We need a suction robot for large wood pellet stores. The customer is a heat-supply contractor who runs boilers in schools and apartment blocks. It rides on the pile, gets pellets into the suction hose and takes the store down evenly, so nobody has to go in and shovel out corners. Before a delivery it has to be up under the ceiling within two minutes, and stay there with the power off. It works unattended all winter and gets rough handling in summer.

Stores are up to 6 m across and 4 m deep, with an 800 x 800 mm hatch. Parked, everything has to fit in the top 900 mm. Keep the complete set under 25 kg. The boiler burns 40 kg an hour. The hose is our usual 50 mm bore with an earth wire, at 0.2 bar suction; count on 2 kg of hose and cable hanging on the robot. Our wall unit gives 24 V DC, 10 A, and has an adjustable current cut-out. Installers fix to 41 mm slotted ceiling channel with M8. Dust gets everywhere, so IP6X, and all metal earthed. It must notice a wall without scraping the lining, and mustn't catch its own hose or cable. Someone will lean on its outer edge: 200 N downward. If it snags while being lifted, 500 N from any direction mustn't bend or break anything.

We'll build 300 a year. Aim for 1,500 euros each in parts and labour, and no more than 10,000 euros of tooling. We have our own machining, sheet metal, welding and assembly, and the usual outside moulders, foundries, extruders, printing bureaux, coaters and catalogue suppliers.

---

## What the store asks for

The farthest point is the floor at the wall. The robot's centre can come within about 0.3 m of the wall, so the line must reach √(2.7² + 4²) = 4.8 m. I give it 5.5 m. For lifting I take 210 N: 18.6 kg of robot, and 2 kg of hose and cable. The pellet flow is small: 40 kg/h at about 650 kg/m³ is 62 litres an hour. The brushes can turn slowly.

## Brushes that also drive

| Layout | Inside the 800 mm hatch | Result |
|---|---|---|
| Two parallel brush rollers, 700 mm long | Travel along one line only and can't turn; a third drive is needed | Out |
| Two 150 mm tracks and a sweeper | Also three drives, with only 400 mm left for brush | Out |
| Three radial rollers at 120° | Three equal drives move, turn and loosen | Chosen |

Each shell is 130 mm across and 255 mm long, with 96 tufts and 192 mm over the tips. The nozzle ends 70 mm below the roller axes and the bristles at 96 mm, so the brushes dig in 26 mm before the nozzle meets the pile. An inertial sensor finds the slope and a compass limits turning.

## Getting it under the ceiling

| Lifting | What decides it | Result |
|---|---|---|
| Winch on the robot | Its motor alone adds 1.35 kg, and it works buried in dust | Out |
| Ceiling winch that follows the robot | Must sense tension and run all winter | Out |
| Ceiling winch for parking, spring reel on the robot | The winch runs only around deliveries; an 8 to 15 N spring handles slack | Chosen |

The rope is 2.5 mm HMPE, which breaks at 5 kN. On an 80 mm winding diameter, 5.5 m takes 5500 / (2π × 40) = 21.9 turns, 66 mm at 3 mm pitch. On a fixed drum the rope would slant by atan(33 / 82) = 22° at each end and climb out of its shallow groove. So the drum slides on a keyed shaft and screws itself along in an acetal nut, and the rope always leaves over the guide.

A self-locking worm gear and a spring brake hold the parked robot without power.

## What each drive needs and gives

| Drive | Needs | Has |
|---|---|---|
| Roller | 210 N / 3 × 0.5 × 0.096 m = 3.4 N·m, friction assumed | 4.2 N·m rated, 11 peak, 24 rpm |
| Hoist | 210 N × 0.04 m = 8.4 N·m | 16 N·m rated, 15 rpm |

The wall unit's cut-out is set at 18 N·m: 450 N of pull, or 500 N at 10 % over. But it acts only once the motor has started. On a rope that's already snagged, the stall torque could pull 48 / 0.04 = 1,200 N, so the start needs a current limit of its own before release. The three roller bridges are limited to 2.2 A each, 6.6 A together.

## A roller held at one end

The motor sits still inside the roller, so its leads need no slip ring. Two thin bearings, 203 mm apart, take the bending; the gearbox gives only torque. If 200 N lands on a roller's tip, the outer bearing sees 200 × 234 / 203.5 = 230 N. A rubber cushion between dog and hub takes shocks. A tight spot is the key on the 8 mm motor shaft: 11 N·m / 4.6 mm / (9 × 1.2 mm²) = 221 MPa at peak, in S355.

## Suction line, housing and guards

The passage is 47 mm from nozzle to hose. The suction tube stands in a waisted central body that also carries the three rollers. Motor leads rise round the tube, outside the pellet stream.

Three pillars join spigot and reel bracket to the chassis, so the thin lid carries no rope load. The lid seals on its face: the tray's rim presses 1.5 mm into 4 mm foam.

Each roller has a slatted hood. The gaps between its slats are 10.7 mm, too narrow for the 14 mm tether or the hose, but the corners beside its nose are open and wide enough for both. Between two hoods, under the tray, there's also room for the tether. A rubber contact edge runs round the outside and reports walls.

## Materials and processes

The tooling limit decides the housing: a mould for a lid 400 mm across would use it up. At 300 a year, sheet and bar need no dies. The central body is cast, because a solid blank 140 by 161 mm would weigh 6.7 kg.

| Pieces | Material | Process and what it asks |
|---|---|---|
| Central body | A356 | Sand cast round one core; draft, then machined pads and ends |
| Nozzle, spigot, carriers, flanges, hubs, pillars, drum | 6061-T6 | Turned; bearing seats in one clamping |
| Roller shell | Conductive PP | Tube turned at both ends, then drilled on an indexing jig |
| Hoods, hoop plates, tray, lid, hoist box | 5052-H32 | Laser, and brake for all but the flat hoop plates; welded housing corners dressed before coating |
| Hoop rail | 6063-T6 | Extruded, bent to a U |
| Reel bracket | S355MC | Laser and brake, with 10 mm bends; the holes in its foot are bored after bending, and the threads for the reel's screws are tapped and kept free of coating |
| Chassis, winch plates, beam, guide block, hanger | 6061-T6 | Laser or saw, then drilled |
| Winch shaft | C45 | Turned, milled, ground |
| End cap, lead nut, rope guide, reel ball | Acetal, for the ball a conductive grade | Turned |

Motors, bearings, rubber seals, tufts, contact edges, reel, rope, sensors and connectors are bought.

## Cables and earth

The tether runs along the hose to a clip on the reel bracket, which takes its pull; a slack bow leads to the screw-locked plug. Motor leads pass the hollow carriers with their plugs on. Hose wire, spigot, pillars, chassis and body form the earth path, and guards hang on bare lands. Hoods, hoop plates, lid, tray, reel bracket, reel cheek and hoist box with its lid are masked before coating, so that they have bare lands under their screws.

## Building it, and opening it again

1. Carriers, motors and rollers go on the body while it's empty.
2. Chassis and tray follow; guards slide on to studs and the hoop links lock them.
3. The board is wired, then the suction tube goes in from below.
4. Lid, spigot, bracket and reel close the top.
5. The winch is built aside, drawn up inside its box by two screws, and goes to the ceiling closed.

A roller motor comes out from its own end, once guard and roller are off. Reaching the board means removing reel, bracket and spigot first. I accept that for a lid without load.

## Check against the brief

The model that follows doesn't have the slats that must close the hoods' corners and the gaps between the hoods, nor the hose clamp's earth lead, nor a current limit for the winch's start, and all three hold up its release.

| Target | Verdict |
|---|---|
| Hatch 800 x 800 mm | Met: 762 x 700 mm over the contact edges |
| Top 900 mm when parked | Met: about 780 mm |
| 6 m across, 4 m deep | Met: 5.5 m of travel for 4.8 m |
| Up within two minutes | Met: 5.5 m at 3.77 m/min is 88 s |
| Stays up without power | Met: the robot's 8.4 N·m hangs on a self-locking worm rated for 16, and leaves the brake at most 8.4 / 200 = 0.042 N·m |
| Under 25 kg | Not shown yet: an estimated 23.9 kg with the ceiling channel and the hose's first loop, but without leads. They must be added up, and the set is to be weighed |
| 24 V, 10 A | Met: 165 W, about 7 A, and 7.5 A while the winch starts |
| 50 mm hose, 41 mm channel | Met: the spigot's tail is 50 mm across, and M8 bolts with spring nuts hold the hoist in the channel |
| 2 kg of hose and cable | Met: the 210 N lift includes it |
| 0.2 bar suction | Leakage past the tube's O-rings to be tested |
| 40 kg/h, even emptying | To be tested, above all how pellets reach the nozzle |
| Wall contact, no snagged hose or cable | Missed for hose and cable: hose or tether could enter the hoods' open corners, and the tether could slip in between two hoods. Slats must close both, with gaps of 10.7 mm at most. How they pass round the bristles' ends, what holds them at roof and hoop, and where the contact edges' leads get through has to be worked out. Wall contact is to be tested |
| IP6X | To be tested |
| All metal earthed | Missed for the hose clamp: it sits insulated on the plastic hose, and needs a lead from its bolt to the spigot's earth screw. The rest is to be measured. Plain acetal and PP would insulate the buffer spring, its steel bush and the tufts' steel anchors, so reel ball and roller shells are of conductive grades with 10 kΩ·cm at most. From the farthest anchor to a screw it's 130 mm; through a strip of wall only 15 by 15 mm that makes 10 × 13 / 2.25 = 58 kΩ, and 1 MΩ still drains static. Rotating metal has only its bearings as a path, the drum only its greased, anodised hub, and the rope swivel only the reel's case, all to be measured. Whichever of these paths conducts badly needs a sliding contact |
| 200 N on the outer edge | To be tested. The outer studs pull the chassis arm down with 200 × 316 / 100 = 632 N. At 3 mm it would see 632 × 85 / (49 × 3² / 6) = 730 MPa at its slot, too much for tray and linked hoops to relieve. So the chassis is 10 mm thick, in 6061-T6, and sees 66 MPa. Even with 500 N at a hoop's tip it's 2.5 × 632 × 85 / (49 × 10² / 6) = 164 MPa. A load beside the tip also twists the arm, and must be tested too. The hood is still open: alone, its 2 mm roof would see 200 × 216 / (68 × 2² / 6) = 950 MPa at the outer studs, where keyholes and slat gaps leave 68 mm of its width, and 5052-H32 yields at about 190. How much slats and hoop take off it has to be calculated; if too little, the roof needs thicker sheet or ribs |
| 500 N when snagged | To be tested. With a level pull across it, a reel bracket of 4 mm would see 500 × 168 / (70 × 4² / 6) = 450 MPa in its leg and, toward the hose, 500 × 173 / (36 × 4² / 6) = 900 MPa in its foot. So it's 8 mm thick, with bends wide enough not to crack. That leaves 500 × 157 / (70 × 8² / 6) = 105 MPa in its leg and 500 × 169 / (36 × 8² / 6) = 220 MPa in its foot, where S355MC yields at 355. A pillar then loads the chassis with up to 1.7 kN; pillars and chassis are to be tested with the bracket. If a hoop's tip snags, its arm gets up to 2.5 times the 200 N case. The ceiling nuts, at about 2.4 kN each, are to be proof-loaded |
| 1,500 euros, 10,000 tooling | Not costed; parts, labour, the casting's pattern and core box and the rail's die must be priced before release |
| Unattended all winter, rough handling in summer | Neither is shown: the rollers' hours per winter must be set against the life of motors and tufts, and knocks and drops are to be tested |

One trade-off and one open point remain. The reel sits beside the hose, so the parked robot leans about 12°. And the motor bridges rely on the controller backing off a stalled roller. If it fails to, the bridges' built-in thermal shutdown and the motors' thermal switches should cut the current; a stall test must show that they do so in time.

design.py (build123d, millimetres) builds the pieces and their assembly, and ends with product, the parts list, where each made piece names the folder of its shop programs. Its other words: bodies: what moves as one, the first standing still; joins: how the copies of a body hold; joints: a tree, each at 0 in the pose drawn; couples: gears, screws, belts and cables; cables: drawn only; order: each copy with the way it comes from, and how far; show: about six seconds of the product at work; stands: false if it is held, hung or bolted down; mounted: what a wall, door or bench holds; digs: goes into the ground; yearly: how many are made in a year; spec: the ratings, loads, sizes and flows of such a product; drives: what moves each axis; tools: tool points with their payload. Part 1 of 4:

FILE: design.py
"""Three-brush suction robot for a wood pellet store, parked under its hoist."""
from math import asin, atan, cos, degrees, pi, radians, sin, sqrt, tan

from build123d import *


# Pose. The robot's frame has its origin where the roller axes cross; an arm's frame has x along its roller.
AXIS_HEIGHT, LEAN = 127, 12
ARM_ANGLES = (300, 60, 180)
ROLLER_ANGLES = (102, 20, 40)

# Central body, nozzle and suction line
BODY_BOTTOM, BODY_TOP = -46, 115
BODY_RIM_R, BODY_RIM_T = 58, 5
BODY_FLANGE_R, BODY_FLANGE_T, BODY_SCREW_R = 70, 8, 62
BODY_STEP_R, BODY_STEP_H = 67.2, 1.5             # room for O-ring 134 x 2
BODY_WAIST = ((53, -40), (39.5, 28), (55.5, 102))
BODY_ROOM = ((29.5, -30), (29.5, 30), (38, 70), (50, 104))
PAD_X, PAD_D, PAD_PILOT_D, PAD_SCREW_R, DOWEL_D = 35, 42.4, 18, 15, 4
TUBE_D, TUBE_WALL, TUBE_TOP, TUBE_SEAT_D = 50, 1.5, 236, 50.3
GLAND_D, GLAND_W = 53.2, 2.6                     # room for O-ring 50 x 2
NOZZLE_D, NOZZLE_L, NOZZLE_FLANGE_D, NOZZLE_FLANGE_T, NOZZLE_SCREW_R = 55, 24, 90, 3, 36.5
TUBE_L = TUBE_TOP - BODY_BOTTOM - NOZZLE_FLANGE_T
SPIGOT_D, SPIGOT_SHOULDER, SPIGOT_TAIL = 56, 43, 50      # the tail takes suction hose DN 50
SPIGOT_FLANGE_D, SPIGOT_FLANGE_T, BARB_L = 98, 6, 7
GASKET_T, GASKET_ROOM = 2, 1.4                   # foam, between spigot and lid
SPIGOT_FACE, BOND_R = GASKET_ROOM + SPIGOT_FLANGE_T, 42      # the flange's top over the lid; the screw for the hose's earth wire

# Roller
SHELL_D, SHELL_WALL, SHELL_X, SHELL_L = 130, 15, 68, 255
SHELL_SEAT_D, SHELL_SEAT_L, SHELL_PLAY, SHELL_SCREW_IN, SHELL_SCREW_SUNK = 101, 24, 0.25, 9.5, 1
MOUTH_D, MOUTH_L = 114, 14                       # the screw holes lie in a wider mouth, so they pass clear over the O-ring
MOUTH_TAPER, SEAL_LEAD = 2, 1.5                  # the mouth's floor slopes like the end tufts, then leads the O-ring in
PIN_D, PIN_L, PIN_IN, PIN_ANGLE, PIN_TIP_R = 4, 10, 6, 9, 58.7      # a pin at each end finds its notch in the shell and lines the screw holes up
NOTCH_W, NOTCH_L, NOTCH_R = 4.4, 8.5, 57.7
CAP_PIN_L, CAP_THREAD_L = 18, 14.6               # pin and screws reach through the cap's skirt into the hub
TUFT_D, TUFT_TIP_D, TUFT_L, TUFT_ROWS = 7, 9.5, 31, 6
TUFT_ROOT = 10.5                                 # 1.5 diameters; its anchor lies in the hole's wall, and nothing enters the floor
TUFT_SQUEEZE = 0.16                              # the folded bundle is wedged into its hole
TUFT_ROW = ((8.5, 40, 0), (26, 40, 0), (43.5, 40, 0), (55, 27, 0), (66, 13, 0),      # half a row: from the middle, lead angle, splay
            (77.5, 0, 7), (93.5, 0, 15), (109.5, 0, 22))
CAP_D, CAP_RIM, CAP_CROWN, CAP_BORE, CAP_SKIRT, CAP_FLOOR = 120, 0.8, 3.5, 94, 23, 2
CAP_BEVEL_D, CAP_BEVEL_H = 108, 2.5              # a bevelled ring runs round the dome
SEAL_GROOVE_D, SEAL_IN = 97.8, 18.5              # for O-rings 97 x 2, behind the screws at both ends
NECK_D, NECK_L = 42, 36

# Roller drive
INNER_BEARING, OUTER_BEARING = (60, 78, 10), (50, 65, 7)      # 61812 and 61810: bore, outside, width
INNER_BEARING_X, OUTER_BEARING_X = 84, 289
CLIP_T, CLIP_GROOVE, CLIP_DEPTH = 1.5, 1.6, 0.6      # snap rings without lugs: WR 50 and WR 60
BORE_CLIP_T, BORE_CLIP_GROOVE, BORE_CLIP_DEPTH = 2, 2.15, 0.8      # BR 78
SHIELD_D, SHIELD_T, LAND_D, FOOT_BORE, FOOT_FLOOR, CUP_D = 94, 3, 65, 14, 42, 43      # a motor lead's plug, 11.6 across its corners, passes the bore
CARRIER_D, CARRIER_WALL, CARRIER_SEAT_D, CARRIER_SEAT_L, CARRIER_X, CARRIER_L = 60, 2.5, 56, 12, 100, 184
RING_L, RING_RECESS_D, RING_RECESS_L, RING_LIP_D, RING_BACK_D = 32, 96, 13, 68, 86
MOTOR_D, GEARBOX_L, MOTOR_L, MOTOR_X, MOTOR_PILOT_D, MOTOR_SCREW_R = 42, 62, 68, 296, 25, 17.5
SHAFT_D, SHAFT_L, KEY_W, KEY_TOP, MOTOR_WALL = 8, 20, 3, 5.2, 5
DOG_L, DOG_W, DOG_T, DOG_X, DOG_LEAD, CUSHION_T, CUSHION_OVER = 44, 18, 10, 306, 1.5, 5, 0.3
HUB_X, HUB_SLEEVE_D, HUB_SLEEVE_L, HUB_DISC_T, HUB_FLAT = 287, 73, 20, 14, 37.5
HUB_GROOVE_D, HUB_GROOVE_Z, HUB_GROOVE_W = 67.5, 4.5, 2      # an O-ring 65 x 1.5 keeps the bearing from creeping, and lets the hub be pulled by hand

# Guard: a slatted hood over each roller, and a hoop with a contact edge round it
HOOD_T, HOOD_SLOPE, ROOF_TOP, ROOF_HALF, NOSE_HALF, NOSE_X = 2, 50, 115, 47, 34, 315
SLATS, SLAT_W, SLAT_PITCH, SLAT_X = 14, 6, 16.7, 70.5
TIE_SLAT, TIE_OUT, EDGE_LEAD_D = 2, 18, 3        # the contact edge's lead is tied to the third slat, this far out from the roof
SLAT_TIE = 5                                     # the slats' feet stay joined above the lower bend
STUDS_X, STUD_Y, STUD_D, STUD_HEAD_D, STUD_HIGH, KEYHOLE_L = (95, 195), 30, 9, 14, 5.5, 13      # the hood slides on to four studs
STUD_PLAY = 0.5                                  # room over the hood, which hangs on the studs' heads
HOOP_X, HOOP_IN, HOOP_OUT, HOOP_Z = 269, 119, 132.5, 38
HOOP_SCREWS_X, HOOP_SCREW_Y, BOW_SCREW_ANGLE, TIP_SCREW_ANGLE = (81, 97, 193), 126, 84, 6.5
RAIL_X, RAIL_BACK, RAIL_LIP, RAIL_FIN, RAIL_Z, RAIL_H, RAIL_T = 88, 133, 142, 120, 33, 20, 2
BUMPER_X, BUMPER_R = 102, 148
LINK_T, LINK_END, EYE_R, EYE_Z, EYE_D, EYE_HOLE = 2, 104, 158.5, 45, 13, 7

# Housing: a triangle with cut corners; sizes from the centre to a side and to a corner
SHEET_T = 1.5
LID_SIDE, LID_CORNER, LID_EDGE, LID_TOP, LID_SLOPE, LID_SKIRT = 143, 243, 150, 200, 35, 14
LID_SCREW_X, LID_SCREW_Z = 113.5, 141.5
LID_GAP, RIVET_HOLE, RIVET_HEAD = 2, 7.1, 1.5    # between skirt and tray; the rivet nuts' heads leave 0.5 of it
LID_TAPE_W, LID_TAPE_T = 12, 4                   # under the lid's facets; the tray's rim presses 1.5 into it
TRAY_SIDE, TRAY_CORNER, TRAY_RIM = LID_SIDE - SHEET_T - LID_GAP, LID_CORNER - SHEET_T - LID_GAP, (147.5, 147)      # rim: at a side, at a corner
SEAM_GAP, SEAM_W, SEAM_SUNK = 0.5, 8, 0.1        # the folded corners meet at their inner edges, and are TIG welded and dressed flush before coating
GROMMET_AT, GROMMET_D, GROMMET_HOLE, SOCKET_X = (60, 60), 20, 14, 68
CHASSIS_T, CHASSIS_ARM_W, CHASSIS_ARM_L, CHASSIS_BORE, TRAY_BORE = 10, 76, 204, 62, 100
PILLAR_D, PILLAR_R, PILLAR_NECK_D, PILLAR_FLATS, PILLAR_TENON, PILLAR_THREAD_L = 16, 40, 10, 10, 9.5, 19
EARTH_AT = (150, 22)
BOARD_L, BOARD_W, BOARD_T, BOARD_X, BOARD_HOLES, STANDOFF_L = 100, 70, 1.6, 118, (60, 44), 16
MOTOR_PLUGS = ((-43, 22, 90), (-43, -22, 90), (-43, 0, 90))      # on the board: x, y, angle
EDGE_PLUGS = ((-2, -30, 0), (-16, -30, 0), (-16, 30, 0))
SUPPLY_PLUG = (8, 28, 0)
FLOOR_Z = ROOF_TOP + SHEET_T
CHASSIS_Z = FLOOR_Z + CHASSIS_T
HOOD_TOP, PILLAR_L = ROOF_TOP - STUD_PLAY, LID_TOP - SHEET_T - CHASSIS_Z

# Rope reel, in a frame with x along its axis
REEL_ANGLE, REEL_X, REEL_Y, REEL_Z, REEL_W, REEL_R = 130, 42, -14, 320, 30, 51
CHEEK_T, CHEEK_R, CHEEK_PILOT_D, TIE_R, TIE_ANGLE, BRACKET_T, BRACKET_LEG, BRACKET_BEND = 4, 57, 28, 54, 20, 8, 70, 10      # the bracket is S355MC, for its bends
REEL_NOSE = ((40, 3), (55, 3), (64, 63), (34, 63), (10, 45))
OUTLET_AT, OUTLET_THROAT, OUTLET_BELL = (50, 54), 4, 10      # whichever way the rope leaves, up to level, it runs round eight times its own radius
OUTLET_D, OUTLET_RIM_D, OUTLET_RIM_T, OUTLET_FOOT_D, OUTLET_FOOT_T, OUTLET_UNDER = 16, 26, 2, 19, 3, 7
BALL_D, BALL_BORE, BALL_NOSE, FERRULE_D = 12, 4, 4.8, 8      # the ball rests in the bell from above, the ferrule from below
EAR_AT, EAR_W, EAR_L, CLIP_AT, CLIP_REACH, CLIP_TURN = (-45, 50), 20, 42, 32, 16, 25      # an ear of the bracket carries the tether's clip
SPOOL_D, SPOOL_FLANGE_D, SPOOL_W = 60, 94, 23    # it holds all the rope that the hoist pays out

# Hose and cable, in the robot's frame; they end after their first loop, without the store's own run and balancer
HOSE_D, HOSE_RIB_D, HOSE_PITCH, CLAMP_Z, CLAMP_W = 58, 60.5, 11, 248, 10
HOSE_PATH = ((0, 0, 293), (4, -8, 345), (25, -12, 398), (65, 0, 436), (123, 37, 460), (200, 109, 470), (296, 214, 473), (404, 343, 476))
TETHER_D, STRAP_AT, STRAP_W, STRAP_TOWARD = 14, 606.5, 8, (-19, 21, -25)      # the strap: along the hose, and the side where the tether lies
TETHER_CORE_D, PLUG_D, PLUG_L, PLUG_NUT_L, PLUG_CUFF = 9, 18, 58, 13, 12      # the tether is a 9 mm cable in a sleeve; the plug is moulded round both

# Hoist, in a frame with its origin where the rope leaves the box
HOIST_Z, HOIST_ANGLE, HOIST_TRAVEL, ROPE_D = AXIS_HEIGHT + 450, 10, 5500, 2.5      # the rim of a 6 m store, 4 m down, takes 4800
BOX_L, BOX_H, BOX_D, BOX_X, BOX_BACK, BOX_SEAM, BOX_GAP, BOX_R = 225, 170, 110, 22.5, -80, 3, 0.5, 6
BOX_PLUG_PITCH, BOX_PLUGS_Z, BOX_PLUG_HOLE, BOX_GLAND = 211, (7, 16, 103), 4, (-55, 50)
BOX_SCREW_Y, BOX_SCREWS_Z, BOX_LIP, BOX_TAPE_W, TAPE_T = 15, (65, 130), 9, 6, 2
BOX_FRONT = BOX_BACK + BOX_D
BOX_RIM = BOX_FRONT - SHEET_T - TAPE_T
GUIDE_D, GUIDE_L, GUIDE_THREAD, GUIDE_TOP = 32, 13, 20, 13
GUIDE_NECK_D, GUIDE_HOLE, GUIDE_SEAL_T, GUIDE_SEAL_ROOM = 23, 26, 5, 3.3      # its neck passes clear through the floor, and a foam ring closes the gap
GUIDE_THROAT, GUIDE_BELL = 8.6, 10               # the rope runs round the bell, eight times its own radius
BUSH_FLANGE_D, BUSH_FLANGE_T, BUSH_NECK_D, BUSH_NECK_L = 30, 2, 17, 12
BUSH_STEM_D, BUSH_BORE, BUSH_SOCKET, BUSH_TOP = 8, 4, 4, 24.5
SENSOR_D, SENSOR_L, SENSOR_Z, SENSOR_GAP = 12, 35, 21.5, 0.8      # the upper limit; its face lies behind the guide's throat, out of the rope's reach
CHANNEL_W, CHANNEL_H, CHANNEL_FROM, CHANNEL_TO = 41, 21, -163, 387
SADDLE_X, SADDLE_L, SADDLE_T = 306, 25, 3
HANGER_W, HANGER_T, HANGER_FROM, HANGER_TO, HANGER_BOLTS = 40, 10, -120, 165, (-106, 151)      # its bolts lie outside the box
HANGER_SCREWS = (Pos(-55, 9), Pos(50, 9))
CHANNEL_Z = BOX_H + HANGER_T

# Winch, in a frame with x toward the box's front, y up and z along the box. Its drum screws itself along, so that the rope
# always runs on straight over the guide and lies in one layer
FRAME_FROM, FRAME_TO, PLATE_T, PLATE_BACK, PLATE_FRONT = -79, 73, 6, -74, 11      # two plates, with the beam and the guide block between them
BEAM_W, BEAM_H, BEAM_Y, BEAM_SCREW_PITCH, FRAME_THREAD_L = 25, 15, 10.5, 15, 12
BEAM_WINDOW_D, BEAM_WINDOWS = 16, (-33, -13, 7, 27)
BLOCK_W, BLOCK_Y, BLOCK_Z, BLOCK_SCREWS = 30, -2, 4, (Pos(-9, 12), Pos(4, 26))      # it hangs 2.5 clear of the box's floor
BLOCK_THREAD_L, BLOCK_BORE_L, BLOCK_EYE, BLOCK_WINDOW_D, BLOCK_WINDOWS = 11, 23, 6, 20, (-47, -25, 25, 47)
WIPER_D, WIPER_H, WIPER_EYE, WIPER_SCREW_R, FELT_D, FELT_T, FELT_ROOM = 32, 9, 3.2, 12, 16, 5, 4
DRUM_AT, ROPE_R, ROPE_PITCH, DRUM_TURNS = (-35, 125), 40, 3, 25      # three turns stay on when all the travel is paid out
DRUM_D, DRUM_BORE, DRUM_WEB, ANCHOR_D, ROPE_SCREW_R = 79.2, 73, 5, 3, 27
GROOVE_FLOOR, GROOVE_ANGLE = 1, 90               # the rope lies on the floor and both flanks
LEAD_D, LEAD_BORE, LEAD_RELIEF_D, LEAD_RELIEF_W = 27, 14, 23, 5      # M27 x 3, left-hand like the groove
LEAD_PILOT_D, LEAD_FLANGE_D, LEAD_FLANGE_T, LEAD_SCREW_R = 28, 48, 3, 19
LEAD_PLAY, KEY_PLAY = 0.3, 0.08                  # before anodising, the hub's thread is this much under size and its keyway over size (D10)
NUT_D, NUT_BORE, NUT_THREAD_L, NUT_FLANGE_D, NUT_FLANGE_T, NUT_SCREW_R, NUT_GAP = 35, 28, 12, 58, 8, 23, 1
KEEPER_D, KEEPER_GAP, KEEPER_ANGLES = 8, 0.5, (20, 135, 225)      # three rods keep a slack rope in its groove
DRUM_BEARING, SLIDE_PLAY, DRUM_KEY, MOTOR_KEY = (12, 24, 6), 0.1, (5, 90, 3), (4, 32, 2.5)      # 6901; keys DIN 6885 A: width, length, depth in the shaft
WINCH_PILOT_D, WINCH_PILOT_L, WINCH_SHAFT_D, WINCH_SCREW_R, QUILL_D, QUILL_L = 28, 2, 12, 25, 18, 43
STRIP_X, STRIP_WAYS, WAY_PITCH, HOIST_EARTH = -49, 8, 5, Pos(-12, 62)
STRIP_PITCH = STRIP_WAYS * WAY_PITCH + 8
SWITCH_T, SWITCH_X, SWITCH_TOP, SWITCH_SCREWS_X, SWITCH_SLOT = 2, 34, 74, (45, 63), 8      # the bracket of both switches; the lower limit is set in its slot
FEELER_AT, FEELER_ARM, FEELER_D, FEELER_HOLES, FEELER_T = (12, 54), 40, 12, (Pos(-10, 25), Pos(10, 25)), 16      # the slack-rope switch
BEAM_Z, BLOCK_TOP, PLATE_TOP = BOX_H - SHEET_T - BEAM_H / 2, BLOCK_Z + BLOCK_W, BOX_H - 2
DRUM_FROM, DRUM_TO, TRAVERSE = -(DRUM_TURNS + 1) * ROPE_PITCH, ROPE_PITCH, HOIST_TRAVEL / (2 * pi * ROPE_R) * ROPE_PITCH
QUILL_Z = FRAME_TO + PLATE_T - WINCH_PILOT_L

SLIP, SNUG = 0.06, 0.02                          # clearances: a pilot, a bearing ring that may slide
TIGHT, JOURNAL_TIGHT, SEAT_TIGHT, PLASTIC_TIGHT = 0.02, 0.01, 0.03, 0.1      # interferences: a dowel or a key in its P9 seat, a k5 journal, an N7 seat, a hub in acetal
C = ("chamfer", 0.5)
UP = (Align.CENTER, Align.CENTER, Align.MIN)
DOWN = (Align.CENTER, Align.CENTER, Align.MAX)
FLIP = Rot(180, 0, 0)
PITCH = {3: 0.5, 4: 0.7, 5: 0.8, 6: 1, 8: 1.25}


def R(radius):
    return "round", radius


def outline(*corners):
    """A face through corners (x, y); a third item chamfers or rounds that corner."""
    with BuildSketch() as sketch:
        Polygon(*[corner[:2] for corner in corners], align=None)
        for x, y, (kind, size) in (corner for corner in corners if len(corner) == 3):
            (chamfer if kind == "chamfer" else fillet)(sketch.vertices().sort_by_distance((x, y, 0))[0], size)
    return sketch.sketch


def turn(*corners, mode=Mode.ADD):
    """Revolves the section through corners (radius, z) about z."""
    revolve(Plane.XZ * outline(*corners), Axis.Z, mode=mode)


def band(inner_d, outer_d, z, width, mode=Mode.ADD):
    """A plain ring, or a groove."""
    turn((inner_d / 2, z), (outer_d / 2, z), (outer_d / 2, z + width), (inner_d / 2, z + width), mode=mode)


def circle_of(radius, count, z=0, start=0):
    """Places on a bolt circle."""
    return [Rot(0, 0, start + 360 * k / count) * Pos(radius, 0, z) for k in range(count)]


def radial(diameter, z, count=3, start=0):
    """Places round a cylinder, each with its z pointing outward."""
    return [place * Rot(0, 90, 0) for place in circle_of(diameter / 2, count, z, start)]


def holes(places, d, depth, above=0):
    """Holes that run down each place's z."""
    with Locations(*[place * Pos(0, 0, above) for place in places]):
        Cylinder(d / 2, depth + above, align=DOWN, mode=Mode.SUBTRACT)


def drilled(places, d, depth, above=0):
    """Blind holes that end in the drill's point."""
    holes(places, d, depth, above)
    with Locations(*[place * Pos(0, 0, -depth) for place in places]):
        Cone(0, d / 2, 0.3 * d, align=DOWN, mode=Mode.SUBTRACT)


def tapped(places, d, depth):
    """Blind threads, each with its tap drill three pitches deeper."""
    holes(places, d, depth)
    drilled(places, d - PITCH[d], depth + 3 * PITCH[d])


def countersunk(places, d, head_d, depth):
    holes(places, d, depth)
    with Locations(*places):
        Cone(0, head_d / 2, head_d / 2, align=DOWN, mode=Mode.SUBTRACT)
        Cylinder(head_d / 2, 1, align=UP, mode=Mode.SUBTRACT)


def flat(plane, t, *corners):
    """A flat of sheet metal, t thick, standing on the plane."""
    extrude(plane * outline(*corners), t, dir=plane.z_dir)


def fold(plane, at, heading, width, angle, t, r):
    """The bend at a flat's edge, whose middle is at and which faces heading; up if angle is positive. Gives the next flat's plane, y outward."""
    edge = Plane(plane.location * Pos(*at) * Rot(0, 0, heading - 90))
    axis = Axis(edge.origin + edge.z_dir * (t + r if angle > 0 else -r), edge.x_dir * (1 if angle > 0 else -1))
    revolve(edge * Plane.XZ.location * outline((-width / 2, 0), (width / 2, 0), (width / 2, t), (-width / 2, t)), axis, abs(angle))
    return Plane(Pos(axis.position) * Location((0, 0, 0), tuple(axis.direction), abs(angle)) * Pos(-axis.position) * edge.location)


def flange(plane, t, width, length, end_width=None):
    """The flat that follows a bend."""
    end = (end_width or width) / 2
    flat(plane, t, (-width / 2, 0), (width / 2, 0), (end, length), (-end, length))


def wide_flange(plane, t, width, length, start_width, end_width):
    """A flat that steps out from its bend's relief, to meet its neighbour at a welded corner."""
    side = [(width / 2, 0), (start_width / 2, t), (end_width / 2, length)]
    flat(plane, t, *side, *[(-x, y) for x, y in reversed(side)])


def setback(radius, angle):
    return radius * tan(radians(angle / 2))


def star(side, corner):
    """The housing's six edges: heading, distance from the centre, half length."""
    half = (2 * side - corner) / sqrt(3)
    return [(a, side, sqrt(3) * side - 2 * half) if a % 120 == 0 else (a, corner, half) for a in range(0, 360, 60)]


def star_corners(edges, relief=0):
    ends = [Rot(0, 0, a) * Pos(far, way * (half - relief)) for a, far, half in edges for way in ((-1, 1) if relief else (1,))]
    return [(end.position.X, end.position.Y) for end in ends]


# Where screws and other repeated things sit, each in its piece's own frame
ON_ARMS = [Rot(0, 0, a) for a in ARM_ANGLES]
PADS = [arm * Rot(0, 90, 0) * Pos(0, 0, PAD_X) for arm in ON_ARMS]
PAD_SCREWS, PAD_DOWEL = circle_of(PAD_SCREW_R, 4, start=45), Pos(0, PAD_SCREW_R)
BODY_SCREWS, PILLARS, NOZZLE_SCREWS = circle_of(BODY_SCREW_R, 6), circle_of(PILLAR_R, 3, start=60), circle_of(NOZZLE_SCREW_R, 3)
SHELL_SCREWS = [place for z in (SHELL_SCREW_IN, SHELL_L - SHELL_SCREW_IN) for place in radial(SHELL_D, z)]
TUFTS = [Rot(0, 0, 30 + 360 * row / TUFT_ROWS + lead) * Pos(SHELL_D / 2, 0, SHELL_L / 2 + side * off) * Rot(0, 90 - side * splay, 0)
         for row in range(TUFT_ROWS) for off, lead, splay in TUFT_ROW for side in (-1, 1)]
SHELL_PINS = [radial(2 * PIN_TIP_R, z, 1, PIN_ANGLE)[0] for z in (PIN_IN, SHELL_L - PIN_IN)]      # at their tips
CARRIER_SCREWS = [place for z in (CARRIER_SEAT_L / 2, CARRIER_L - CARRIER_SEAT_L / 2) for place in radial(CARRIER_D, z)]
MOTOR_SCREWS = circle_of(MOTOR_SCREW_R, 4, start=45)
DOG_SCREW = Pos(0, DOG_W / 2, DOG_T / 2) * Rot(-90, 0, 0)
STUDS = [Pos(x, side * STUD_Y) for x in STUDS_X for side in (-1, 1)]
BOW_SCREWS, TIP_SCREWS = ([Pos(HOOP_X, 0) * Rot(0, 0, side * a) * Pos(HOOP_SCREW_Y, 0) for side in (-1, 1)] for a in (BOW_SCREW_ANGLE, TIP_SCREW_ANGLE))
SIDE_SCREWS = [Pos(x, side * HOOP_SCREW_Y) for x in HOOP_SCREWS_X for side in (-1, 1)] + BOW_SCREWS
LID_RUN = (LID_TOP - LID_EDGE) / tan(radians(LID_SLOPE))
LID_TOP_EDGES, LID_RIM_EDGES = star(LID_SIDE - LID_RUN, LID_CORNER - 2 * LID_RUN), star(LID_SIDE, LID_CORNER)
LID_SLOPES = [degrees(atan((LID_TOP - LID_EDGE) / (low[1] - high[1]))) for high, low in zip(LID_TOP_EDGES, LID_RIM_EDGES)]
TRAY_SEAMS = [Pos(*corner) * Rot(0, 0, 60 * k) for k, corner in enumerate(star_corners(star(TRAY_SIDE, TRAY_CORNER)))]
LID_SCREWS = [Rot(0, 0, a) * Pos(LID_SIDE, side * LID_SCREW_X, LID_SCREW_Z) * Rot(0, 90, 0) for a in (0, 120, 240) for side in (-1, 1)]
GROMMETS = [arm * Pos(*GROMMET_AT) for arm in ON_ARMS]
SOCKET, EARTH, BOARD = ON_ARMS[0] * Pos(SOCKET_X, 0), ON_ARMS[0] * Pos(*EARTH_AT), ON_ARMS[2] * Pos(BOARD_X, 0)
BOND = Pos(BOND_R, 0, SPIGOT_FACE)
BOARD_SCREWS = list(GridLocations(*BOARD_HOLES, 2, 2))
TIES = circle_of(TIE_R, 4, start=TIE_ANGLE)
REEL_FACE = Plane((REEL_X, REEL_Y, REEL_Z), x_dir=(0, 1, 0), z_dir=(1, 0, 0)).location
OUTLET = Pos(*OUTLET_AT, REEL_W / 2) * Rot(-90, 0, 0)
EAR = Plane((EAR_AT[0] - BRACKET_BEND, EAR_AT[1], -BRACKET_BEND - CLIP_AT), x_dir=(0, 0, -1), z_dir=(1, 0, 0)).location
FRONT, END = Plane.XZ.location, Plane.YZ.location
WINCH_SCREWS, LEAD_SCREWS, NUT_SCREWS = circle_of(WINCH_SCREW_R, 3, start=90), circle_of(LEAD_SCREW_R, 6, start=30), circle_of(NUT_SCREW_R, 3, start=90)
BEAM_SCREWS = [Pos(BEAM_Y + side * BEAM_SCREW_PITCH / 2, BEAM_Z) for side in (-1, 1)]
FRAME_SCREWS, FRAME_ENDS = [*BEAM_SCREWS, *BLOCK_SCREWS], (Pos(0, 0, FRAME_FROM) * FLIP, Pos(0, 0, FRAME_TO))
BEAM_HOLES, BLOCK_HOLES = ([END * place * end for place in places for end in FRAME_ENDS] for places in (BEAM_SCREWS, BLOCK_SCREWS))
KEEPERS = [Pos(*DRUM_AT) * Rot(0, 0, a) * Pos(ROPE_R + (ROPE_D + KEEPER_D) / 2 + KEEPER_GAP, 0) for a in KEEPER_ANGLES]
STRIP_SCREWS, SWITCH_SCREWS = ([Pos(x, BLOCK_Y, BLOCK_TOP) for x in row] for row in ((STRIP_X - STRIP_PITCH / 2, STRIP_X + STRIP_PITCH / 2), SWITCH_SCREWS_X))
WIPER_SCREWS = circle_of(WIPER_SCREW_R, 2)
WINDOWS = [Pos(x, BLOCK_Y - BLOCK_W / 2, BLOCK_Z + BLOCK_W / 2) * FRONT for x in BLOCK_WINDOWS]
FEELER = END * Pos(*FEELER_AT, SWITCH_X) * Rot(0, 0, 90)
FEELER_SCREWS = [FEELER * hole for hole in FEELER_HOLES]
SENSOR_SEAT, LOWER_SENSOR = Pos(0, BLOCK_Y - BLOCK_W / 2, SENSOR_Z) * FRONT, Pos(DRUM_FROM + TRAVERSE, DRUM_AT[0], SWITCH_TOP)
ROPE_HOLE, ROPE_SCREW = radial(DRUM_D, -DRUM_TURNS * ROPE_PITCH, 1)[0], Pos(ROPE_SCREW_R, 0, DRUM_TO - DRUM_WEB) * FLIP
KEYS = [(Pos(d / 2 - depth, 0, z) * Rot(0, 90, 0), width, length)      # on the floors of their seats
        for d, z, (width, length, depth) in ((LEAD_BORE, 0, DRUM_KEY), (WINCH_SHAFT_D, QUILL_Z + QUILL_L / 2, MOTOR_KEY))]
BOX_SCREWS = [Pos(BOX_X + side * BOX_L / 2, BOX_SCREW_Y, z) * Rot(0, side * 90, 0) for side in (-1, 1) for z in BOX_SCREWS_Z]
BOX_BLANKS = [Pos(BOX_X + side * BOX_PLUG_PITCH / 2, BOX_BACK, z) * FRONT for side in (-1, 1) for z in BOX_PLUGS_Z]
BOX_ENTRY = Pos(BOX_X + BOX_L / 2, *BOX_GLAND) * Rot(0, 90, 0)


# ---------------------------------------------------------------- central body and suction line

def body_section():
    """The waisted outside, between the bottom rim and the top flange; their backs have draft."""
    rim_top, flange_under = BODY_BOTTOM + BODY_RIM_T, BODY_TOP - BODY_FLANGE_T
    with BuildSketch() as section:
        with BuildLine():
            ThreePointArc(*BODY_WAIST)
            Polyline(BODY_WAIST[2], (BODY_WAIST[2][0] + 1, flange_under - 1.5), (BODY_FLANGE_R, flange_under), (BODY_FLANGE_R, BODY_TOP), (0, BODY_TOP),
                     (0, BODY_BOTTOM), (BODY_RIM_R, BODY_BOTTOM), (BODY_RIM_R, rim_top), BODY_WAIST[0])
        make_face()
        for corner in ((BODY_WAIST[2][0] + 1, flange_under - 1.5), BODY_WAIST[0]):
            fillet(section.vertices().sort_by_distance((*corner, 0))[0], 3)
    return Plane.XZ * section.sketch


def body_room(bottom_r, bottom, top):
    """The cored room round the suction tube, in which the motor leads rise."""
    low, waist, flare, mouth = BODY_ROOM
    return (0, bottom), (bottom_r, bottom), (bottom_r, low[1] - 7), low, (*waist, R(80)), (*flare, R(120)), (*mouth, R(20)), (mouth[0], top), (0, top)


def make_body():
    with BuildPart() as body:
        revolve(body_section(), Axis.Z)
        turn(*body_room(TUBE_D / 2 - 2.5, BODY_BOTTOM, BODY_TOP), mode=Mode.SUBTRACT)
        band(2 * BODY_STEP_R, 2 * BODY_FLANGE_R + 2, BODY_TOP - BODY_STEP_H, BODY_STEP_H, Mode.SUBTRACT)
        bottom = [Pos(0, 0, BODY_BOTTOM) * FLIP]
        holes(bottom, NOZZLE_FLANGE_D, NOZZLE_FLANGE_T)
        holes(bottom, GLAND_D, NOZZLE_FLANGE_T + GLAND_W)
        holes(bottom, TUBE_SEAT_D, BODY_ROOM[0][1] - BODY_BOTTOM)
        tapped([place * Pos(0, 0, BODY_BOTTOM + NOZZLE_FLANGE_T) * FLIP for place in NOZZLE_SCREWS], 3, 7)
        holes([place * Pos(0, 0, BODY_TOP) for place in BODY_SCREWS], 5, BODY_FLANGE_T + 3)
        holes(PADS, PAD_D, 0, above=20)
        holes(PADS, PAD_PILOT_D, 12)
        holes([pad * place for pad in PADS for place in PAD_SCREWS], 5, 12)
        holes([pad * PAD_DOWEL for pad in PADS], DOWEL_D - TIGHT, 12)
    return body.part


def make_nozzle():
    bore, mouth, rim = TUBE_D / 2 - TUBE_WALL, -NOZZLE_L, NOZZLE_FLANGE_D / 2 - 0.1
    with BuildPart() as nozzle:
        turn((TUBE_D / 2 + 0.5, mouth), (NOZZLE_D / 2, mouth, C), (NOZZLE_D / 2, 0, R(2)), (rim, 0), (rim, NOZZLE_FLANGE_T, C),
             (bore, NOZZLE_FLANGE_T), (bore, mouth + 12))
        holes([place * FLIP for place in NOZZLE_SCREWS], 3.4, NOZZLE_FLANGE_T)
    return nozzle.part


def make_suction_tube():
    with BuildPart() as tube:
        turn((TUBE_D / 2 - TUBE_WALL, 0), (TUBE_D / 2, 0, C), (TUBE_D / 2, TUBE_L, C), (TUBE_D / 2 - TUBE_WALL, TUBE_L))
    return tube.part


def make_spigot():
    """Stands on the pillars' necks, metal on metal; its bore is the suction tube's right through."""
    tail, bore, top, socket = TUBE_D / 2, TUBE_D / 2 - TUBE_WALL, SPIGOT_SHOULDER + SPIGOT_TAIL, TUBE_TOP - LID_TOP + 0.5
    gland = GASKET_ROOM + GLAND_W
    with BuildPart() as spigot:
        turn((SPIGOT_FLANGE_D / 2, GASKET_ROOM, C), (SPIGOT_FLANGE_D / 2, SPIGOT_FACE, C), (SPIGOT_D / 2, SPIGOT_FACE),
             (SPIGOT_D / 2, SPIGOT_SHOULDER, C), (tail, SPIGOT_SHOULDER),
             (tail, top - BARB_L), (tail + 0.5, top - BARB_L), (tail + 0.5, top - 5), (tail - 0.5, top), (bore, top),
             (bore, socket + 3), (bore + 0.5, socket), (TUBE_SEAT_D / 2, socket), (TUBE_SEAT_D / 2, gland, C), (GLAND_D / 2, gland), (GLAND_D / 2, GASKET_ROOM))
        holes([place * Pos(0, 0, SPIGOT_FACE) for place in PILLARS], 6.6, SPIGOT_FLANGE_T)
        holes([BOND], 4, SPIGOT_FLANGE_T)
    return spigot.part


# ---------------------------------------------------------------- roller drive

def make_carrier_foot():
    """Neck, dust shield and inner bearing journal in one."""
    pilot, spigot, journal = (PAD_PILOT_D - SLIP) / 2, (CARRIER_SEAT_D - SLIP) / 2, (INNER_BEARING[0] - SNUG) / 2
    seat, step = INNER_BEARING_X - PAD_X, CARRIER_X - PAD_X
    end = step + CARRIER_SEAT_L
    with BuildPart() as foot:
        turn((FOOT_BORE / 2, -3, C), (pilot, -3, C), (pilot, 0), (NECK_D / 2, 0, C), (NECK_D / 2, NECK_L), (SHIELD_D / 2, NECK_L),
             (SHIELD_D / 2, NECK_L + SHIELD_T), (LAND_D / 2, NECK_L + SHIELD_T), (LAND_D / 2, seat, C), (journal, seat), (journal, step, C),
             (spigot, step), (spigot, end, C), (CUP_D / 2, end, C), (CUP_D / 2, FOOT_FLOOR), (FOOT_BORE / 2, FOOT_FLOOR, C))
        band(INNER_BEARING[0] - 2 * CLIP_DEPTH, LAND_D, seat + INNER_BEARING[2], CLIP_GROOVE, Mode.SUBTRACT)
        holes([place * FLIP for place in PAD_SCREWS], 5.5, FOOT_FLOOR)
        drilled([PAD_DOWEL * FLIP], DOWEL_D + 0.2, 7)
        holes(radial(CARRIER_SEAT_D, end - CARRIER_SEAT_L / 2), 4, 8)
    return foot.part


def make_carrier_tube():
    outer, inner, seat, depth = CARRIER_D / 2, CARRIER_D / 2 - CARRIER_WALL, CARRIER_SEAT_D / 2, CARRIER_SEAT_L + 1
    with BuildPart() as tube:
        turn((seat, 0, C), (outer, 0), (outer, CARRIER_L), (seat, CARRIER_L, C), (seat, CARRIER_L - depth), (inner, CARRIER_L - depth - 1),
             (inner, depth + 1), (seat, depth))
        holes(CARRIER_SCREWS, 4.5, 5)
    return tube.part


def make_motor_flange():
    """Closes the carrier, holds the gearbox by its face and carries the outer bearing."""
    start = CARRIER_X + CARRIER_L
    spigot, journal, seat, face = (CARRIER_SEAT_D - SLIP) / 2, (OUTER_BEARING[0] - SNUG) / 2, OUTER_BEARING_X - start, MOTOR_X - start
    end = face + MOTOR_WALL
    with BuildPart() as flange_:
        turn((CUP_D / 2, -CARRIER_SEAT_L, C), (spigot, -CARRIER_SEAT_L, C), (spigot, 0), (CARRIER_D / 2, 0), (CARRIER_D / 2, 2.5, C),
             (journal + 2, 2.5), (journal + 2, seat), (journal, seat), (journal, end, C), (MOTOR_PILOT_D / 2, end),
             (MOTOR_PILOT_D / 2, face, C), (CUP_D / 2, face))
        band(OUTER_BEARING[0] - 2 * CLIP_DEPTH, CARRIER_D, seat + OUTER_BEARING[2], CLIP_GROOVE, Mode.SUBTRACT)
        countersunk([place * Pos(0, 0, end) for place in MOTOR_SCREWS], 4.5, 9, MOTOR_WALL)
        holes(radial(CARRIER_SEAT_D, -CARRIER_SEAT_L / 2), 4, 8)
    return flange_.part


def make_inner_ring():
    """Turns on the inner bearing; its recess runs round the dust shield as a labyrinth and hides the V-ring."""
    mouth, outer, step = (MOUTH_D - SHELL_PLAY) / 2, (SHELL_SEAT_D - SHELL_PLAY) / 2, MOUTH_L - 0.5
    seat, bearing = (INNER_BEARING[1] - SEAT_TIGHT) / 2, INNER_BEARING_X - SHELL_X
    with BuildPart() as ring:
        turn((RING_RECESS_D / 2, 0, C), (mouth, 0, C), (mouth, step), (outer, step + MOUTH_TAPER), (outer, SHELL_SEAT_L, C), (RING_BACK_D / 2, SHELL_SEAT_L),
             (RING_BACK_D / 2, RING_L, C), (seat, RING_L, C), (seat, bearing), (RING_LIP_D / 2, bearing), (RING_LIP_D / 2, RING_RECESS_L), (RING_RECESS_D / 2, RING_RECESS_L))
        band(RING_LIP_D, INNER_BEARING[1] + 2 * BORE_CLIP_DEPTH, bearing + INNER_BEARING[2], BORE_CLIP_GROOVE, Mode.SUBTRACT)
        band(SEAL_GROOVE_D, SHELL_D, SEAL_IN, GLAND_W, Mode.SUBTRACT)
        holes(radial(MOUTH_D, SHELL_SCREW_IN), 6, 17)
        holes(SHELL_PINS[:1], PIN_D, PIN_L + 2)
    return ring.part


def make_drive_dog():
    """Its chamfer leads it into the cushion."""
    with BuildPart() as dog:
        with BuildSketch():
            SlotOverall(DOG_L, DOG_W)
        extrude(amount=DOG_T)
        chamfer(dog.edges().group_by(Axis.Z)[-1], DOG_LEAD)
        with BuildSketch():
            Circle(SHAFT_D / 2)
            Rectangle(KEY_TOP + 0.2, KEY_W, align=(Align.MIN, Align.CENTER))      # keyway DIN 6885
        extrude(amount=DOG_T, mode=Mode.SUBTRACT)
        holes([DOG_SCREW], 4, DOG_W / 2)
    return dog.part


def make_cushion():
    """The rubber between the dog and the hub's pocket, which takes up shocks and misalignment; it is cut oversize and stays in the pocket."""
    with BuildPart() as cushion:
        with BuildSketch():
            SlotOverall(DOG_L + 2 * (CUSHION_T + CUSHION_OVER), DOG_W + 2 * (CUSHION_T + CUSHION_OVER))
            SlotOverall(DOG_L, DOG_W, mode=Mode.SUBTRACT)
        extrude(amount=DOG_T)
    return cushion.part


def make_drive_hub():
    """Pressed and pinned into the end cap; its three lobes close the cap's screw holes."""
    rim, seat, end = (CAP_BORE + PLASTIC_TIGHT) / 2, (OUTER_BEARING[1] + SNUG) / 2, HUB_SLEEVE_L + HUB_DISC_T
    with BuildPart() as hub:
        turn((seat, 0, C), (HUB_SLEEVE_D / 2, 0, C), (HUB_SLEEVE_D / 2, HUB_SLEEVE_L), (rim, HUB_SLEEVE_L), (rim, end, C), (0, end),
             (0, HUB_SLEEVE_L), (seat, HUB_SLEEVE_L))
        band(OUTER_BEARING[1] - 2, HUB_GROOVE_D, HUB_GROOVE_Z, HUB_GROOVE_W, Mode.SUBTRACT)
        with BuildSketch(Plane.XY.offset(HUB_SLEEVE_L)):
            SlotOverall(DOG_L + 2 * CUSHION_T, DOG_W + 2 * CUSHION_T)
        extrude(amount=DOG_T, mode=Mode.SUBTRACT)
        with Locations(*circle_of(HUB_FLAT, 3, HUB_SLEEVE_L, 60)):
            Box(rim, 2 * rim, HUB_DISC_T, align=(Align.MIN, Align.CENTER, Align.MIN), mode=Mode.SUBTRACT)
        tapped(radial(2 * rim, SHELL_X + SHELL_L - SHELL_SCREW_IN - HUB_X), 6, CAP_THREAD_L)
        drilled([Pos(0, 0, SHELL_X - HUB_X) * SHELL_PINS[1]], PIN_D, CAP_PIN_L)
    return hub.part


def make_end_cap():
    mouth, skirt, step = (MOUTH_D - SHELL_PLAY) / 2, (SHELL_SEAT_D - SHELL_PLAY) / 2, 0.5 - MOUTH_L
    with BuildPart() as cap:
        turn((CAP_BORE / 2, -CAP_SKIRT, C), (skirt, -CAP_SKIRT, C), (skirt, step - MOUTH_TAPER), (mouth, step), (mouth, 0), (CAP_D / 2, 0), (CAP_D / 2, CAP_RIM),
             (CAP_BEVEL_D / 2, CAP_BEVEL_H), (CAP_D / 4, CAP_CROWN, R(600)), (0, CAP_CROWN), (0, -CAP_FLOOR), (CAP_BORE / 2, -CAP_FLOOR))
        band(SEAL_GROOVE_D, CAP_D, -SEAL_IN - GLAND_W, GLAND_W, Mode.SUBTRACT)
        holes(radial(MOUTH_D, -SHELL_SCREW_IN), 6.6, 12)
        holes([Pos(0, 0, -SHELL_L) * SHELL_PINS[1]], PIN_D, CAP_PIN_L)
    return cap.part


def make_shell():
    outer, seat, floor = SHELL_D / 2, SHELL_SEAT_D / 2, MOUTH_L + MOUTH_TAPER
    end = [(outer - SHELL_WALL, SHELL_SEAT_L + 1), (seat, SHELL_SEAT_L), (seat, floor + SEAL_LEAD), (seat + SEAL_LEAD / 2, floor), (MOUTH_D / 2, MOUTH_L), (MOUTH_D / 2, 0, C)]
    with BuildPart() as shell:
        turn(*end, (outer, 0, C), (outer, SHELL_L, R(1.5)), *[(r, SHELL_L - z, *rest) for r, z, *rest in reversed(end)])
        with BuildSketch(*[Plane.XY.offset(z).rotated((0, 0, PIN_ANGLE)) for z in (0, SHELL_L - NOTCH_L)]):
            SlotCenterPoint((NOTCH_R - 5, 0), (NOTCH_R, 0), NOTCH_W)
        extrude(amount=NOTCH_L, mode=Mode.SUBTRACT)
        countersunk(SHELL_SCREWS, 6.6, 13.44 + 2 * SHELL_SCREW_SUNK, SHELL_WALL)
        drilled(TUFTS, TUFT_D, TUFT_ROOT, above=3)
    return shell.part


# ---------------------------------------------------------------- guards

def hoop_plan(half):
    """The U of a hoop, mitred where it meets its neighbours."""
    with BuildSketch() as plan:
        Polygon((0.6, 0), (half / sqrt(3) + 0.6, -half), (HOOP_X, -half), (HOOP_X, half), (half / sqrt(3) + 0.6, half), align=None)
        with Locations((HOOP_X, 0)):
            Circle(half)
    return plan.sketch


def make_hood():
    t, start, end = HOOD_T, SLAT_X - SLAT_W / 2, SLAT_X + (SLATS - 1) * SLAT_PITCH + SLAT_W / 2
    drop = HOOD_TOP - HOOP_Z
    slope = drop / sin(radians(HOOD_SLOPE)) - setback(3 * t, HOOD_SLOPE)
    half, nose = ROOF_HALF - setback(2 * t, HOOD_SLOPE), NOSE_X - setback(2 * t, HOOD_SLOPE)
    with BuildPart() as hood:
        flat(Plane.XY, t, (start, -half), (end, -half), (end, -NOSE_HALF, R(3)), (nose, -NOSE_HALF), (nose, NOSE_HALF), (end, NOSE_HALF, R(3)), (end, half), (start, half))
        for at, heading, width in (((nose, 0), 0, 2 * NOSE_HALF), (((start + end) / 2, half), 90, end - start), (((start + end) / 2, -half), -90, end - start)):
            side = fold(Plane.XY, at, heading, width, -HOOD_SLOPE, t, t)
            flange(side, t, width, slope)
            flange(fold(side, (0, slope), 90, width, HOOD_SLOPE, t, t), t, width, 30)
            with BuildSketch(side):
                if heading == 0:
                    with Locations((0, slope - 18)):
                        SlotOverall(24, 6)
                else:
                    with GridLocations(SLAT_PITCH, 0, SLATS - 1, 1):
                        Rectangle(SLAT_PITCH - SLAT_W, slope - SLAT_TIE, align=(Align.CENTER, Align.MIN))
            extrude(amount=t, mode=Mode.SUBTRACT)
        extrude(hoop_plan(HOOP_OUT), drop + t, both=True, mode=Mode.INTERSECT)
        with BuildSketch():
            Circle(BODY_FLANGE_R + 2)
            with Locations(((start + end) / 2, 0)):      # the gaps run on through the upper bends
                with GridLocations(SLAT_PITCH, 2 * ROOF_HALF, SLATS - 1, 2):
                    Rectangle(SLAT_PITCH - SLAT_W, 3 * t)
            with Locations(*[stud * Pos(-KEYHOLE_L, 0) for stud in STUDS]):
                Circle(STUD_HEAD_D / 2 + 0.5)
                with Locations((KEYHOLE_L / 2 + 0.5, 0)):
                    SlotCenterToCenter(KEYHOLE_L + 1, STUD_D + 0.8)
        extrude(amount=drop + t, both=True, mode=Mode.SUBTRACT)
        holes([place * Pos(0, 0, t - drop) for place in SIDE_SCREWS + TIP_SCREWS], 4.5, t, above=1)
    return hood.part


def make_hoop_plate():
    with BuildPart() as plate:
        with BuildSketch():
            add(hoop_plan(HOOP_OUT))
            SlotCenterToCenter(2 * HOOP_X, 2 * HOOP_IN, mode=Mode.SUBTRACT)
            with Locations(*SIDE_SCREWS, *TIP_SCREWS):
                Circle(2.25, mode=Mode.SUBTRACT)
        extrude(amount=HOOD_T)
    return plate.part


def round_the_hoop(section, start):
    """Runs a section (distance from the arm's axis, z) from start, round the tip and back."""
    at_tip = Plane((HOOP_X, 0, 0), x_dir=(0, 1, 0), z_dir=(1, 0, 0)) * section
    revolve(at_tip, Axis((HOOP_X, 0, 0), (0, 0, -1)), 180)
    for leg in (at_tip, mirror_of(at_tip)):
        extrude(leg, HOOP_X - start, dir=(-1, 0, 0))

def mirror_of(sketch):
    return sketch.faces()[0].mirror(Plane.XZ)


def rail_section():
    """A channel for the contact edge, with a fin that lies on the hoop plate."""
    t, fin, hook = RAIL_T, HOOP_Z + HOOD_T - RAIL_Z, 0.6
    return ((RAIL_BACK, 0), (RAIL_LIP, 0), (RAIL_LIP, t + hook), (RAIL_LIP - t, t + hook), (RAIL_LIP - t, t), (RAIL_BACK + t, t),
            (RAIL_BACK + t, RAIL_H - t), (RAIL_LIP - t, RAIL_H - t), (RAIL_LIP - t, RAIL_H - t - hook), (RAIL_LIP, RAIL_H - t - hook),
            (RAIL_LIP, RAIL_H), (RAIL_BACK, RAIL_H), (RAIL_BACK, fin + t), (RAIL_FIN, fin + t), (RAIL_FIN, fin), (RAIL_BACK, fin))


def make_hoop_rail():
    with BuildPart() as rail:
        round_the_hoop(outline(*rail_section()), RAIL_X)
        holes([place * Pos(0, 0, RAIL_H) for place in SIDE_SCREWS[2:] + TIP_SCREWS], 4.5, RAIL_H)
    return rail.part


def make_hoop_link():
    """Ties two hoops together and has an eye at the crotch; x points outward between the arms."""
    t, tongue, root = LINK_T, 4, EYE_R - LINK_T
    inner, outer = HOOP_SCREW_Y - 7, HOOP_OUT - 0.5
    ends = [(Rot(0, 0, -60) * Pos(LINK_END, y)).position for y in (inner, outer)]
    leg = [(ends[0].X, ends[0].Y, R(3)), (ends[1].X, ends[1].Y, R(3)), ((2 * outer + tongue) / sqrt(3), -tongue), (root, -tongue)]
    rise = EYE_Z - (HOOP_Z - HOOD_T) - t
    with BuildPart() as link:
        flat(Plane.XY, t, (2 * inner / sqrt(3), 0, R(6)), *leg, *[(x, -y, *rest) for x, y, *rest in reversed(leg)])
        eye = fold(Plane.XY, (root, 0), 0, 2 * tongue, 90, t, t)
        with BuildSketch(eye):
            Rectangle(2 * tongue, rise, align=(Align.CENTER, Align.MIN))
            with Locations((0, rise)):
                Circle(EYE_D / 2)
                Circle(EYE_HOLE / 2, mode=Mode.SUBTRACT)
        extrude(amount=t)
        holes([Rot(0, 0, -60 * side) * Pos(x, side * HOOP_SCREW_Y, t) for x in HOOP_SCREWS_X[:2] for side in (-1, 1)], 5, t)
    return link.part


# ---------------------------------------------------------------- housing

def make_spigot_gasket():
    with BuildPart() as gasket:
        band(TUBE_D, SPIGOT_FLANGE_D, 0, GASKET_T)
        holes([place * FLIP for place in PILLARS], PILLAR_NECK_D, GASKET_T)
    return gasket.part


def make_tray():
    t = SHEET_T
    edges = star(TRAY_SIDE - 2 * t, TRAY_CORNER - 2 * t)
    with BuildPart() as tray:
        flat(Plane.XY, t, *star_corners(edges, relief=1))
        for (heading, far, half), rim in zip(edges, 3 * TRAY_RIM):
            wall = fold(Plane.XY.rotated((0, 0, heading)), (far, 0), 0, 2 * half - 2, 90, t, t)
            width = 2 * (half + setback(t, 60)) - SEAM_GAP
            wide_flange(wall, t, 2 * half - 2, rim - ROOF_TOP - 2 * t, width, width)
        holes([FLIP], TRAY_BORE, t)
        holes([place * FLIP for place in BODY_SCREWS + [arm * stud for arm in ON_ARMS for stud in STUDS]], 5.5, t)
        holes([place * FLIP for place in GROMMETS], GROMMET_HOLE, t)
        holes([Pos(0, 0, -ROOF_TOP) * place for place in LID_SCREWS], RIVET_HOLE, 6)
    return tray.part


def make_lid():
    """Three steep and three shallow facets fold down from the top."""
    t, rise, relief = SHEET_T, LID_TOP - LID_EDGE, 1.2
    roots = [(heading, far - setback(2 * t, slope), half) for (heading, far, half), slope in zip(LID_TOP_EDGES, LID_SLOPES)]
    with BuildPart() as lid:
        flat(Plane.XY, t, *star_corners(roots, relief))
        for (heading, far, half), (_, _, rim_half), slope in zip(roots, LID_RIM_EDGES, LID_SLOPES):
            run, start, bend = rise / sin(radians(slope)), setback(2 * t, slope), setback(2 * t, 90 - slope)
            spread, length, skirt_width = (rim_half - half) / run, run - start - bend, 2 * (rim_half - setback(t, 60)) - SEAM_GAP
            short = (2 * setback(t, 30) + SEAM_GAP) * sqrt(1 + spread ** 2)      # neighbouring facets meet at 30 degrees
            start_width, end_width = (2 * (half + spread * (start + along)) - short for along in (t, length))
            facet = fold(Plane.XY.rotated((0, 0, heading)), (far, 0), 0, 2 * (half - relief), -slope, t, t)
            wide_flange(facet, t, 2 * (half - relief), length, start_width, end_width)
            skirt = fold(facet, (0, length), 90, min(end_width, skirt_width), slope - 90, t, t)
            wide_flange(skirt, t, min(end_width, skirt_width), LID_SKIRT - bend, skirt_width, skirt_width)
        holes([FLIP], TUBE_D + 1, t)
        holes([place * FLIP for place in PILLARS], PILLAR_NECK_D + 0.6, t)
        holes([SOCKET * FLIP], 16.2, t)
        holes([Pos(0, 0, t - LID_TOP) * place for place in LID_SCREWS], 5.5, 2)
    return lid.part


def pillar_tenon(play=0):
    with BuildSketch() as tenon:
        Circle((PILLAR_D + play) / 2)
        Rectangle(PILLAR_FLATS + play, 2 * PILLAR_D, mode=Mode.INTERSECT)
    return tenon.sketch


def make_chassis():
    """Carries the hoods, the board and the pillars into the body's flange."""
    with BuildPart() as chassis:
        with BuildSketch() as plan:
            Circle(BODY_FLANGE_R)
            with Locations(*ON_ARMS):
                Rectangle(CHASSIS_ARM_L, CHASSIS_ARM_W, align=(Align.MIN, Align.CENTER))
            fillet(plan.vertices(), 5)
            Circle(CHASSIS_BORE / 2, mode=Mode.SUBTRACT)
            with Locations(*[arm * Pos(150, 0) for arm in ON_ARMS]):
                SlotOverall(100, 28, mode=Mode.SUBTRACT)
            with Locations(*PILLARS):
                add(pillar_tenon(0.3), mode=Mode.SUBTRACT)
        extrude(amount=CHASSIS_T)
        for places, d in ((BODY_SCREWS, 5.5), ([arm * stud for arm in ON_ARMS for stud in STUDS], 5),
                          ([BOARD * place for place in BOARD_SCREWS], 4.2), ([EARTH], 5.4)):
            holes([place * FLIP for place in places], d, CHASSIS_T)
    return chassis.part


def make_pillar():
    """Two flats key its foot into the chassis; the lid lies on its shoulder, and its neck carries the spigot."""
    top = PILLAR_L + SHEET_T + GASKET_ROOM
    with BuildPart() as pillar:
        turn((0, -PILLAR_TENON), (PILLAR_D / 2, -PILLAR_TENON, C), (PILLAR_D / 2, PILLAR_L, C), (PILLAR_NECK_D / 2, PILLAR_L), (PILLAR_NECK_D / 2, top, ("chamfer", 0.3)), (0, top))
        with Locations(*circle_of(PILLAR_FLATS / 2, 2)):
            Box(PILLAR_D, PILLAR_D, PILLAR_TENON, align=(Align.MIN, Align.CENTER, Align.MAX), mode=Mode.SUBTRACT)
        tapped([Pos(0, 0, -PILLAR_TENON) * FLIP, Pos(0, 0, top)], 6, PILLAR_THREAD_L)
    return pillar.part


def make_board():
    with BuildPart() as board:
        with BuildSketch():
            Rectangle(BOARD_L, BOARD_W)
            with Locations(*BOARD_SCREWS):
                Circle(1.6, mode=Mode.SUBTRACT)
            for plugs, pins, pitch, d in ((MOTOR_PLUGS, 2, 3.96, 1.7), ([SUPPLY_PLUG], 4, 3.96, 1.7), (EDGE_PLUGS, 2, 2.5, 1)):
                with Locations(*[Pos(x, y) * Rot(0, 0, angle) for x, y, angle in plugs]):
                    with GridLocations(pitch, 0, pins, 1):
                        Circle(d / 2, mode=Mode.SUBTRACT)
        extrude(amount=BOARD_T)
    return board.part


# ---------------------------------------------------------------- rope reel

def cheek_face():
    with BuildSketch() as cheek:
        Circle(CHEEK_R)
        with Locations(*TIES):
            Circle(7)
    return cheek.sketch


def make_reel_cheek():
    with BuildPart() as cheek:
        extrude(cheek_face(), CHEEK_T)
        holes([FLIP], CHEEK_PILOT_D, CHEEK_T)
        holes([place * FLIP for place in TIES], 4.5, CHEEK_T)
    return cheek.part


def make_reel_bracket():
    """The reel's inner cheek, with a foot that lies round the spigot on the three pillars, and an ear for the tether's clip."""
    t, root, base = BRACKET_T, REEL_X - BRACKET_BEND, Pos(0, 0, -LID_TOP - SPIGOT_FACE)
    face, low = Plane(base * REEL_FACE), LID_TOP + SPIGOT_FACE + t + BRACKET_BEND - REEL_Z
    with BuildPart() as bracket:
        with BuildSketch():
            Circle(SPIGOT_FLANGE_D / 2)
            split(bisect_by=Plane.YZ.offset(root), keep=Keep.BOTTOM)
            Rectangle(root, BRACKET_LEG, align=(Align.MIN, Align.CENTER))
            split(bisect_by=Plane.YZ.rotated((0, 0, -REEL_ANGLE)).offset(BOND_R - 6), keep=Keep.BOTTOM)      # room for the earth lug
        extrude(amount=t)
        fold(Plane.XY, (root, 0), 0, BRACKET_LEG, 90, t, BRACKET_BEND)
        left, right = -REEL_Y - BRACKET_LEG / 2, -REEL_Y + BRACKET_LEG / 2
        flat(face, t, (left, low), (right, low), (right, -20), (left, -20))
        extrude(face * cheek_face(), t)
        (x, y), half = EAR_AT, EAR_W / 2
        flat(face, t, (x, y - half), (0, y - half), (0, CHEEK_R - 1), (x + EAR_W, y + half), (x, y + half))
        flange(fold(face, EAR_AT, 180, EAR_W, -90, t, BRACKET_BEND), t, EAR_W, EAR_L)
        holes([face.location * EAR], 5.5, t)
        holes([FLIP], SPIGOT_D + 1, t)
        holes([Rot(0, 0, -REEL_ANGLE) * place * FLIP for place in PILLARS], 6.6, t)
        holes([face.location * FLIP], CHEEK_PILOT_D, t)
        holes([face.location * place * FLIP for place in TIES], 4, t)      # tapped M4
    return bracket.part


# ---------------------------------------------------------------- hoist

def box_band(start, end, over):
    """Floor and ends of the hoist's box, or of a band that lies this far over it; it runs along y from start, where its panel is welded on."""
    t, half, width = SHEET_T, BOX_L / 2 - BOX_R, abs(end - start)
    floor = Plane((BOX_X, (start + end) / 2, -over))
    flat(floor, t, (-half, -width / 2), (half, -width / 2), (half, width / 2), (-half, width / 2))
    for heading in (0, 180):
        wall = fold(floor, (half * cos(radians(heading)), 0), heading, width, 90, t, BOX_R + over - t)
        x, high = wall.x_dir.Y * (start - end) / 2, BOX_H + over - t - BOX_R
        flat(wall, t, (x, 0), (x, high, R(t)), (-x, high), (-x, 0))


def box_panel(y, end, over):
    """The back of the box or the face of its lid, at y, with a top that is folded over as far as end."""
    t, half, top, way = SHEET_T, BOX_L / 2 + over, BOX_H + over - 2 * SHEET_T, 1 if end > y else -1
    face = Plane((BOX_X, y, 0), x_dir=(-way, 0, 0), z_dir=(0, way, 0))
    flat(face, t, (-half, -over, R(BOX_R + over)), (half, -over, R(BOX_R + over)), (half, top), (-half, top))
    flange(fold(face, (0, top), 90, 2 * half, 90, t, t), t, 2 * half, abs(end - y) - 2 * t)


def make_hoist_box():
    with BuildPart() as box:
        box_band(BOX_BACK + SHEET_T, BOX_RIM, 0)
        holes([FLIP], GUIDE_HOLE, SHEET_T)
        holes([BOX_ENTRY], 16.2, SHEET_T)
        holes(BOX_SCREWS, 5.4, SHEET_T)
    return box.part
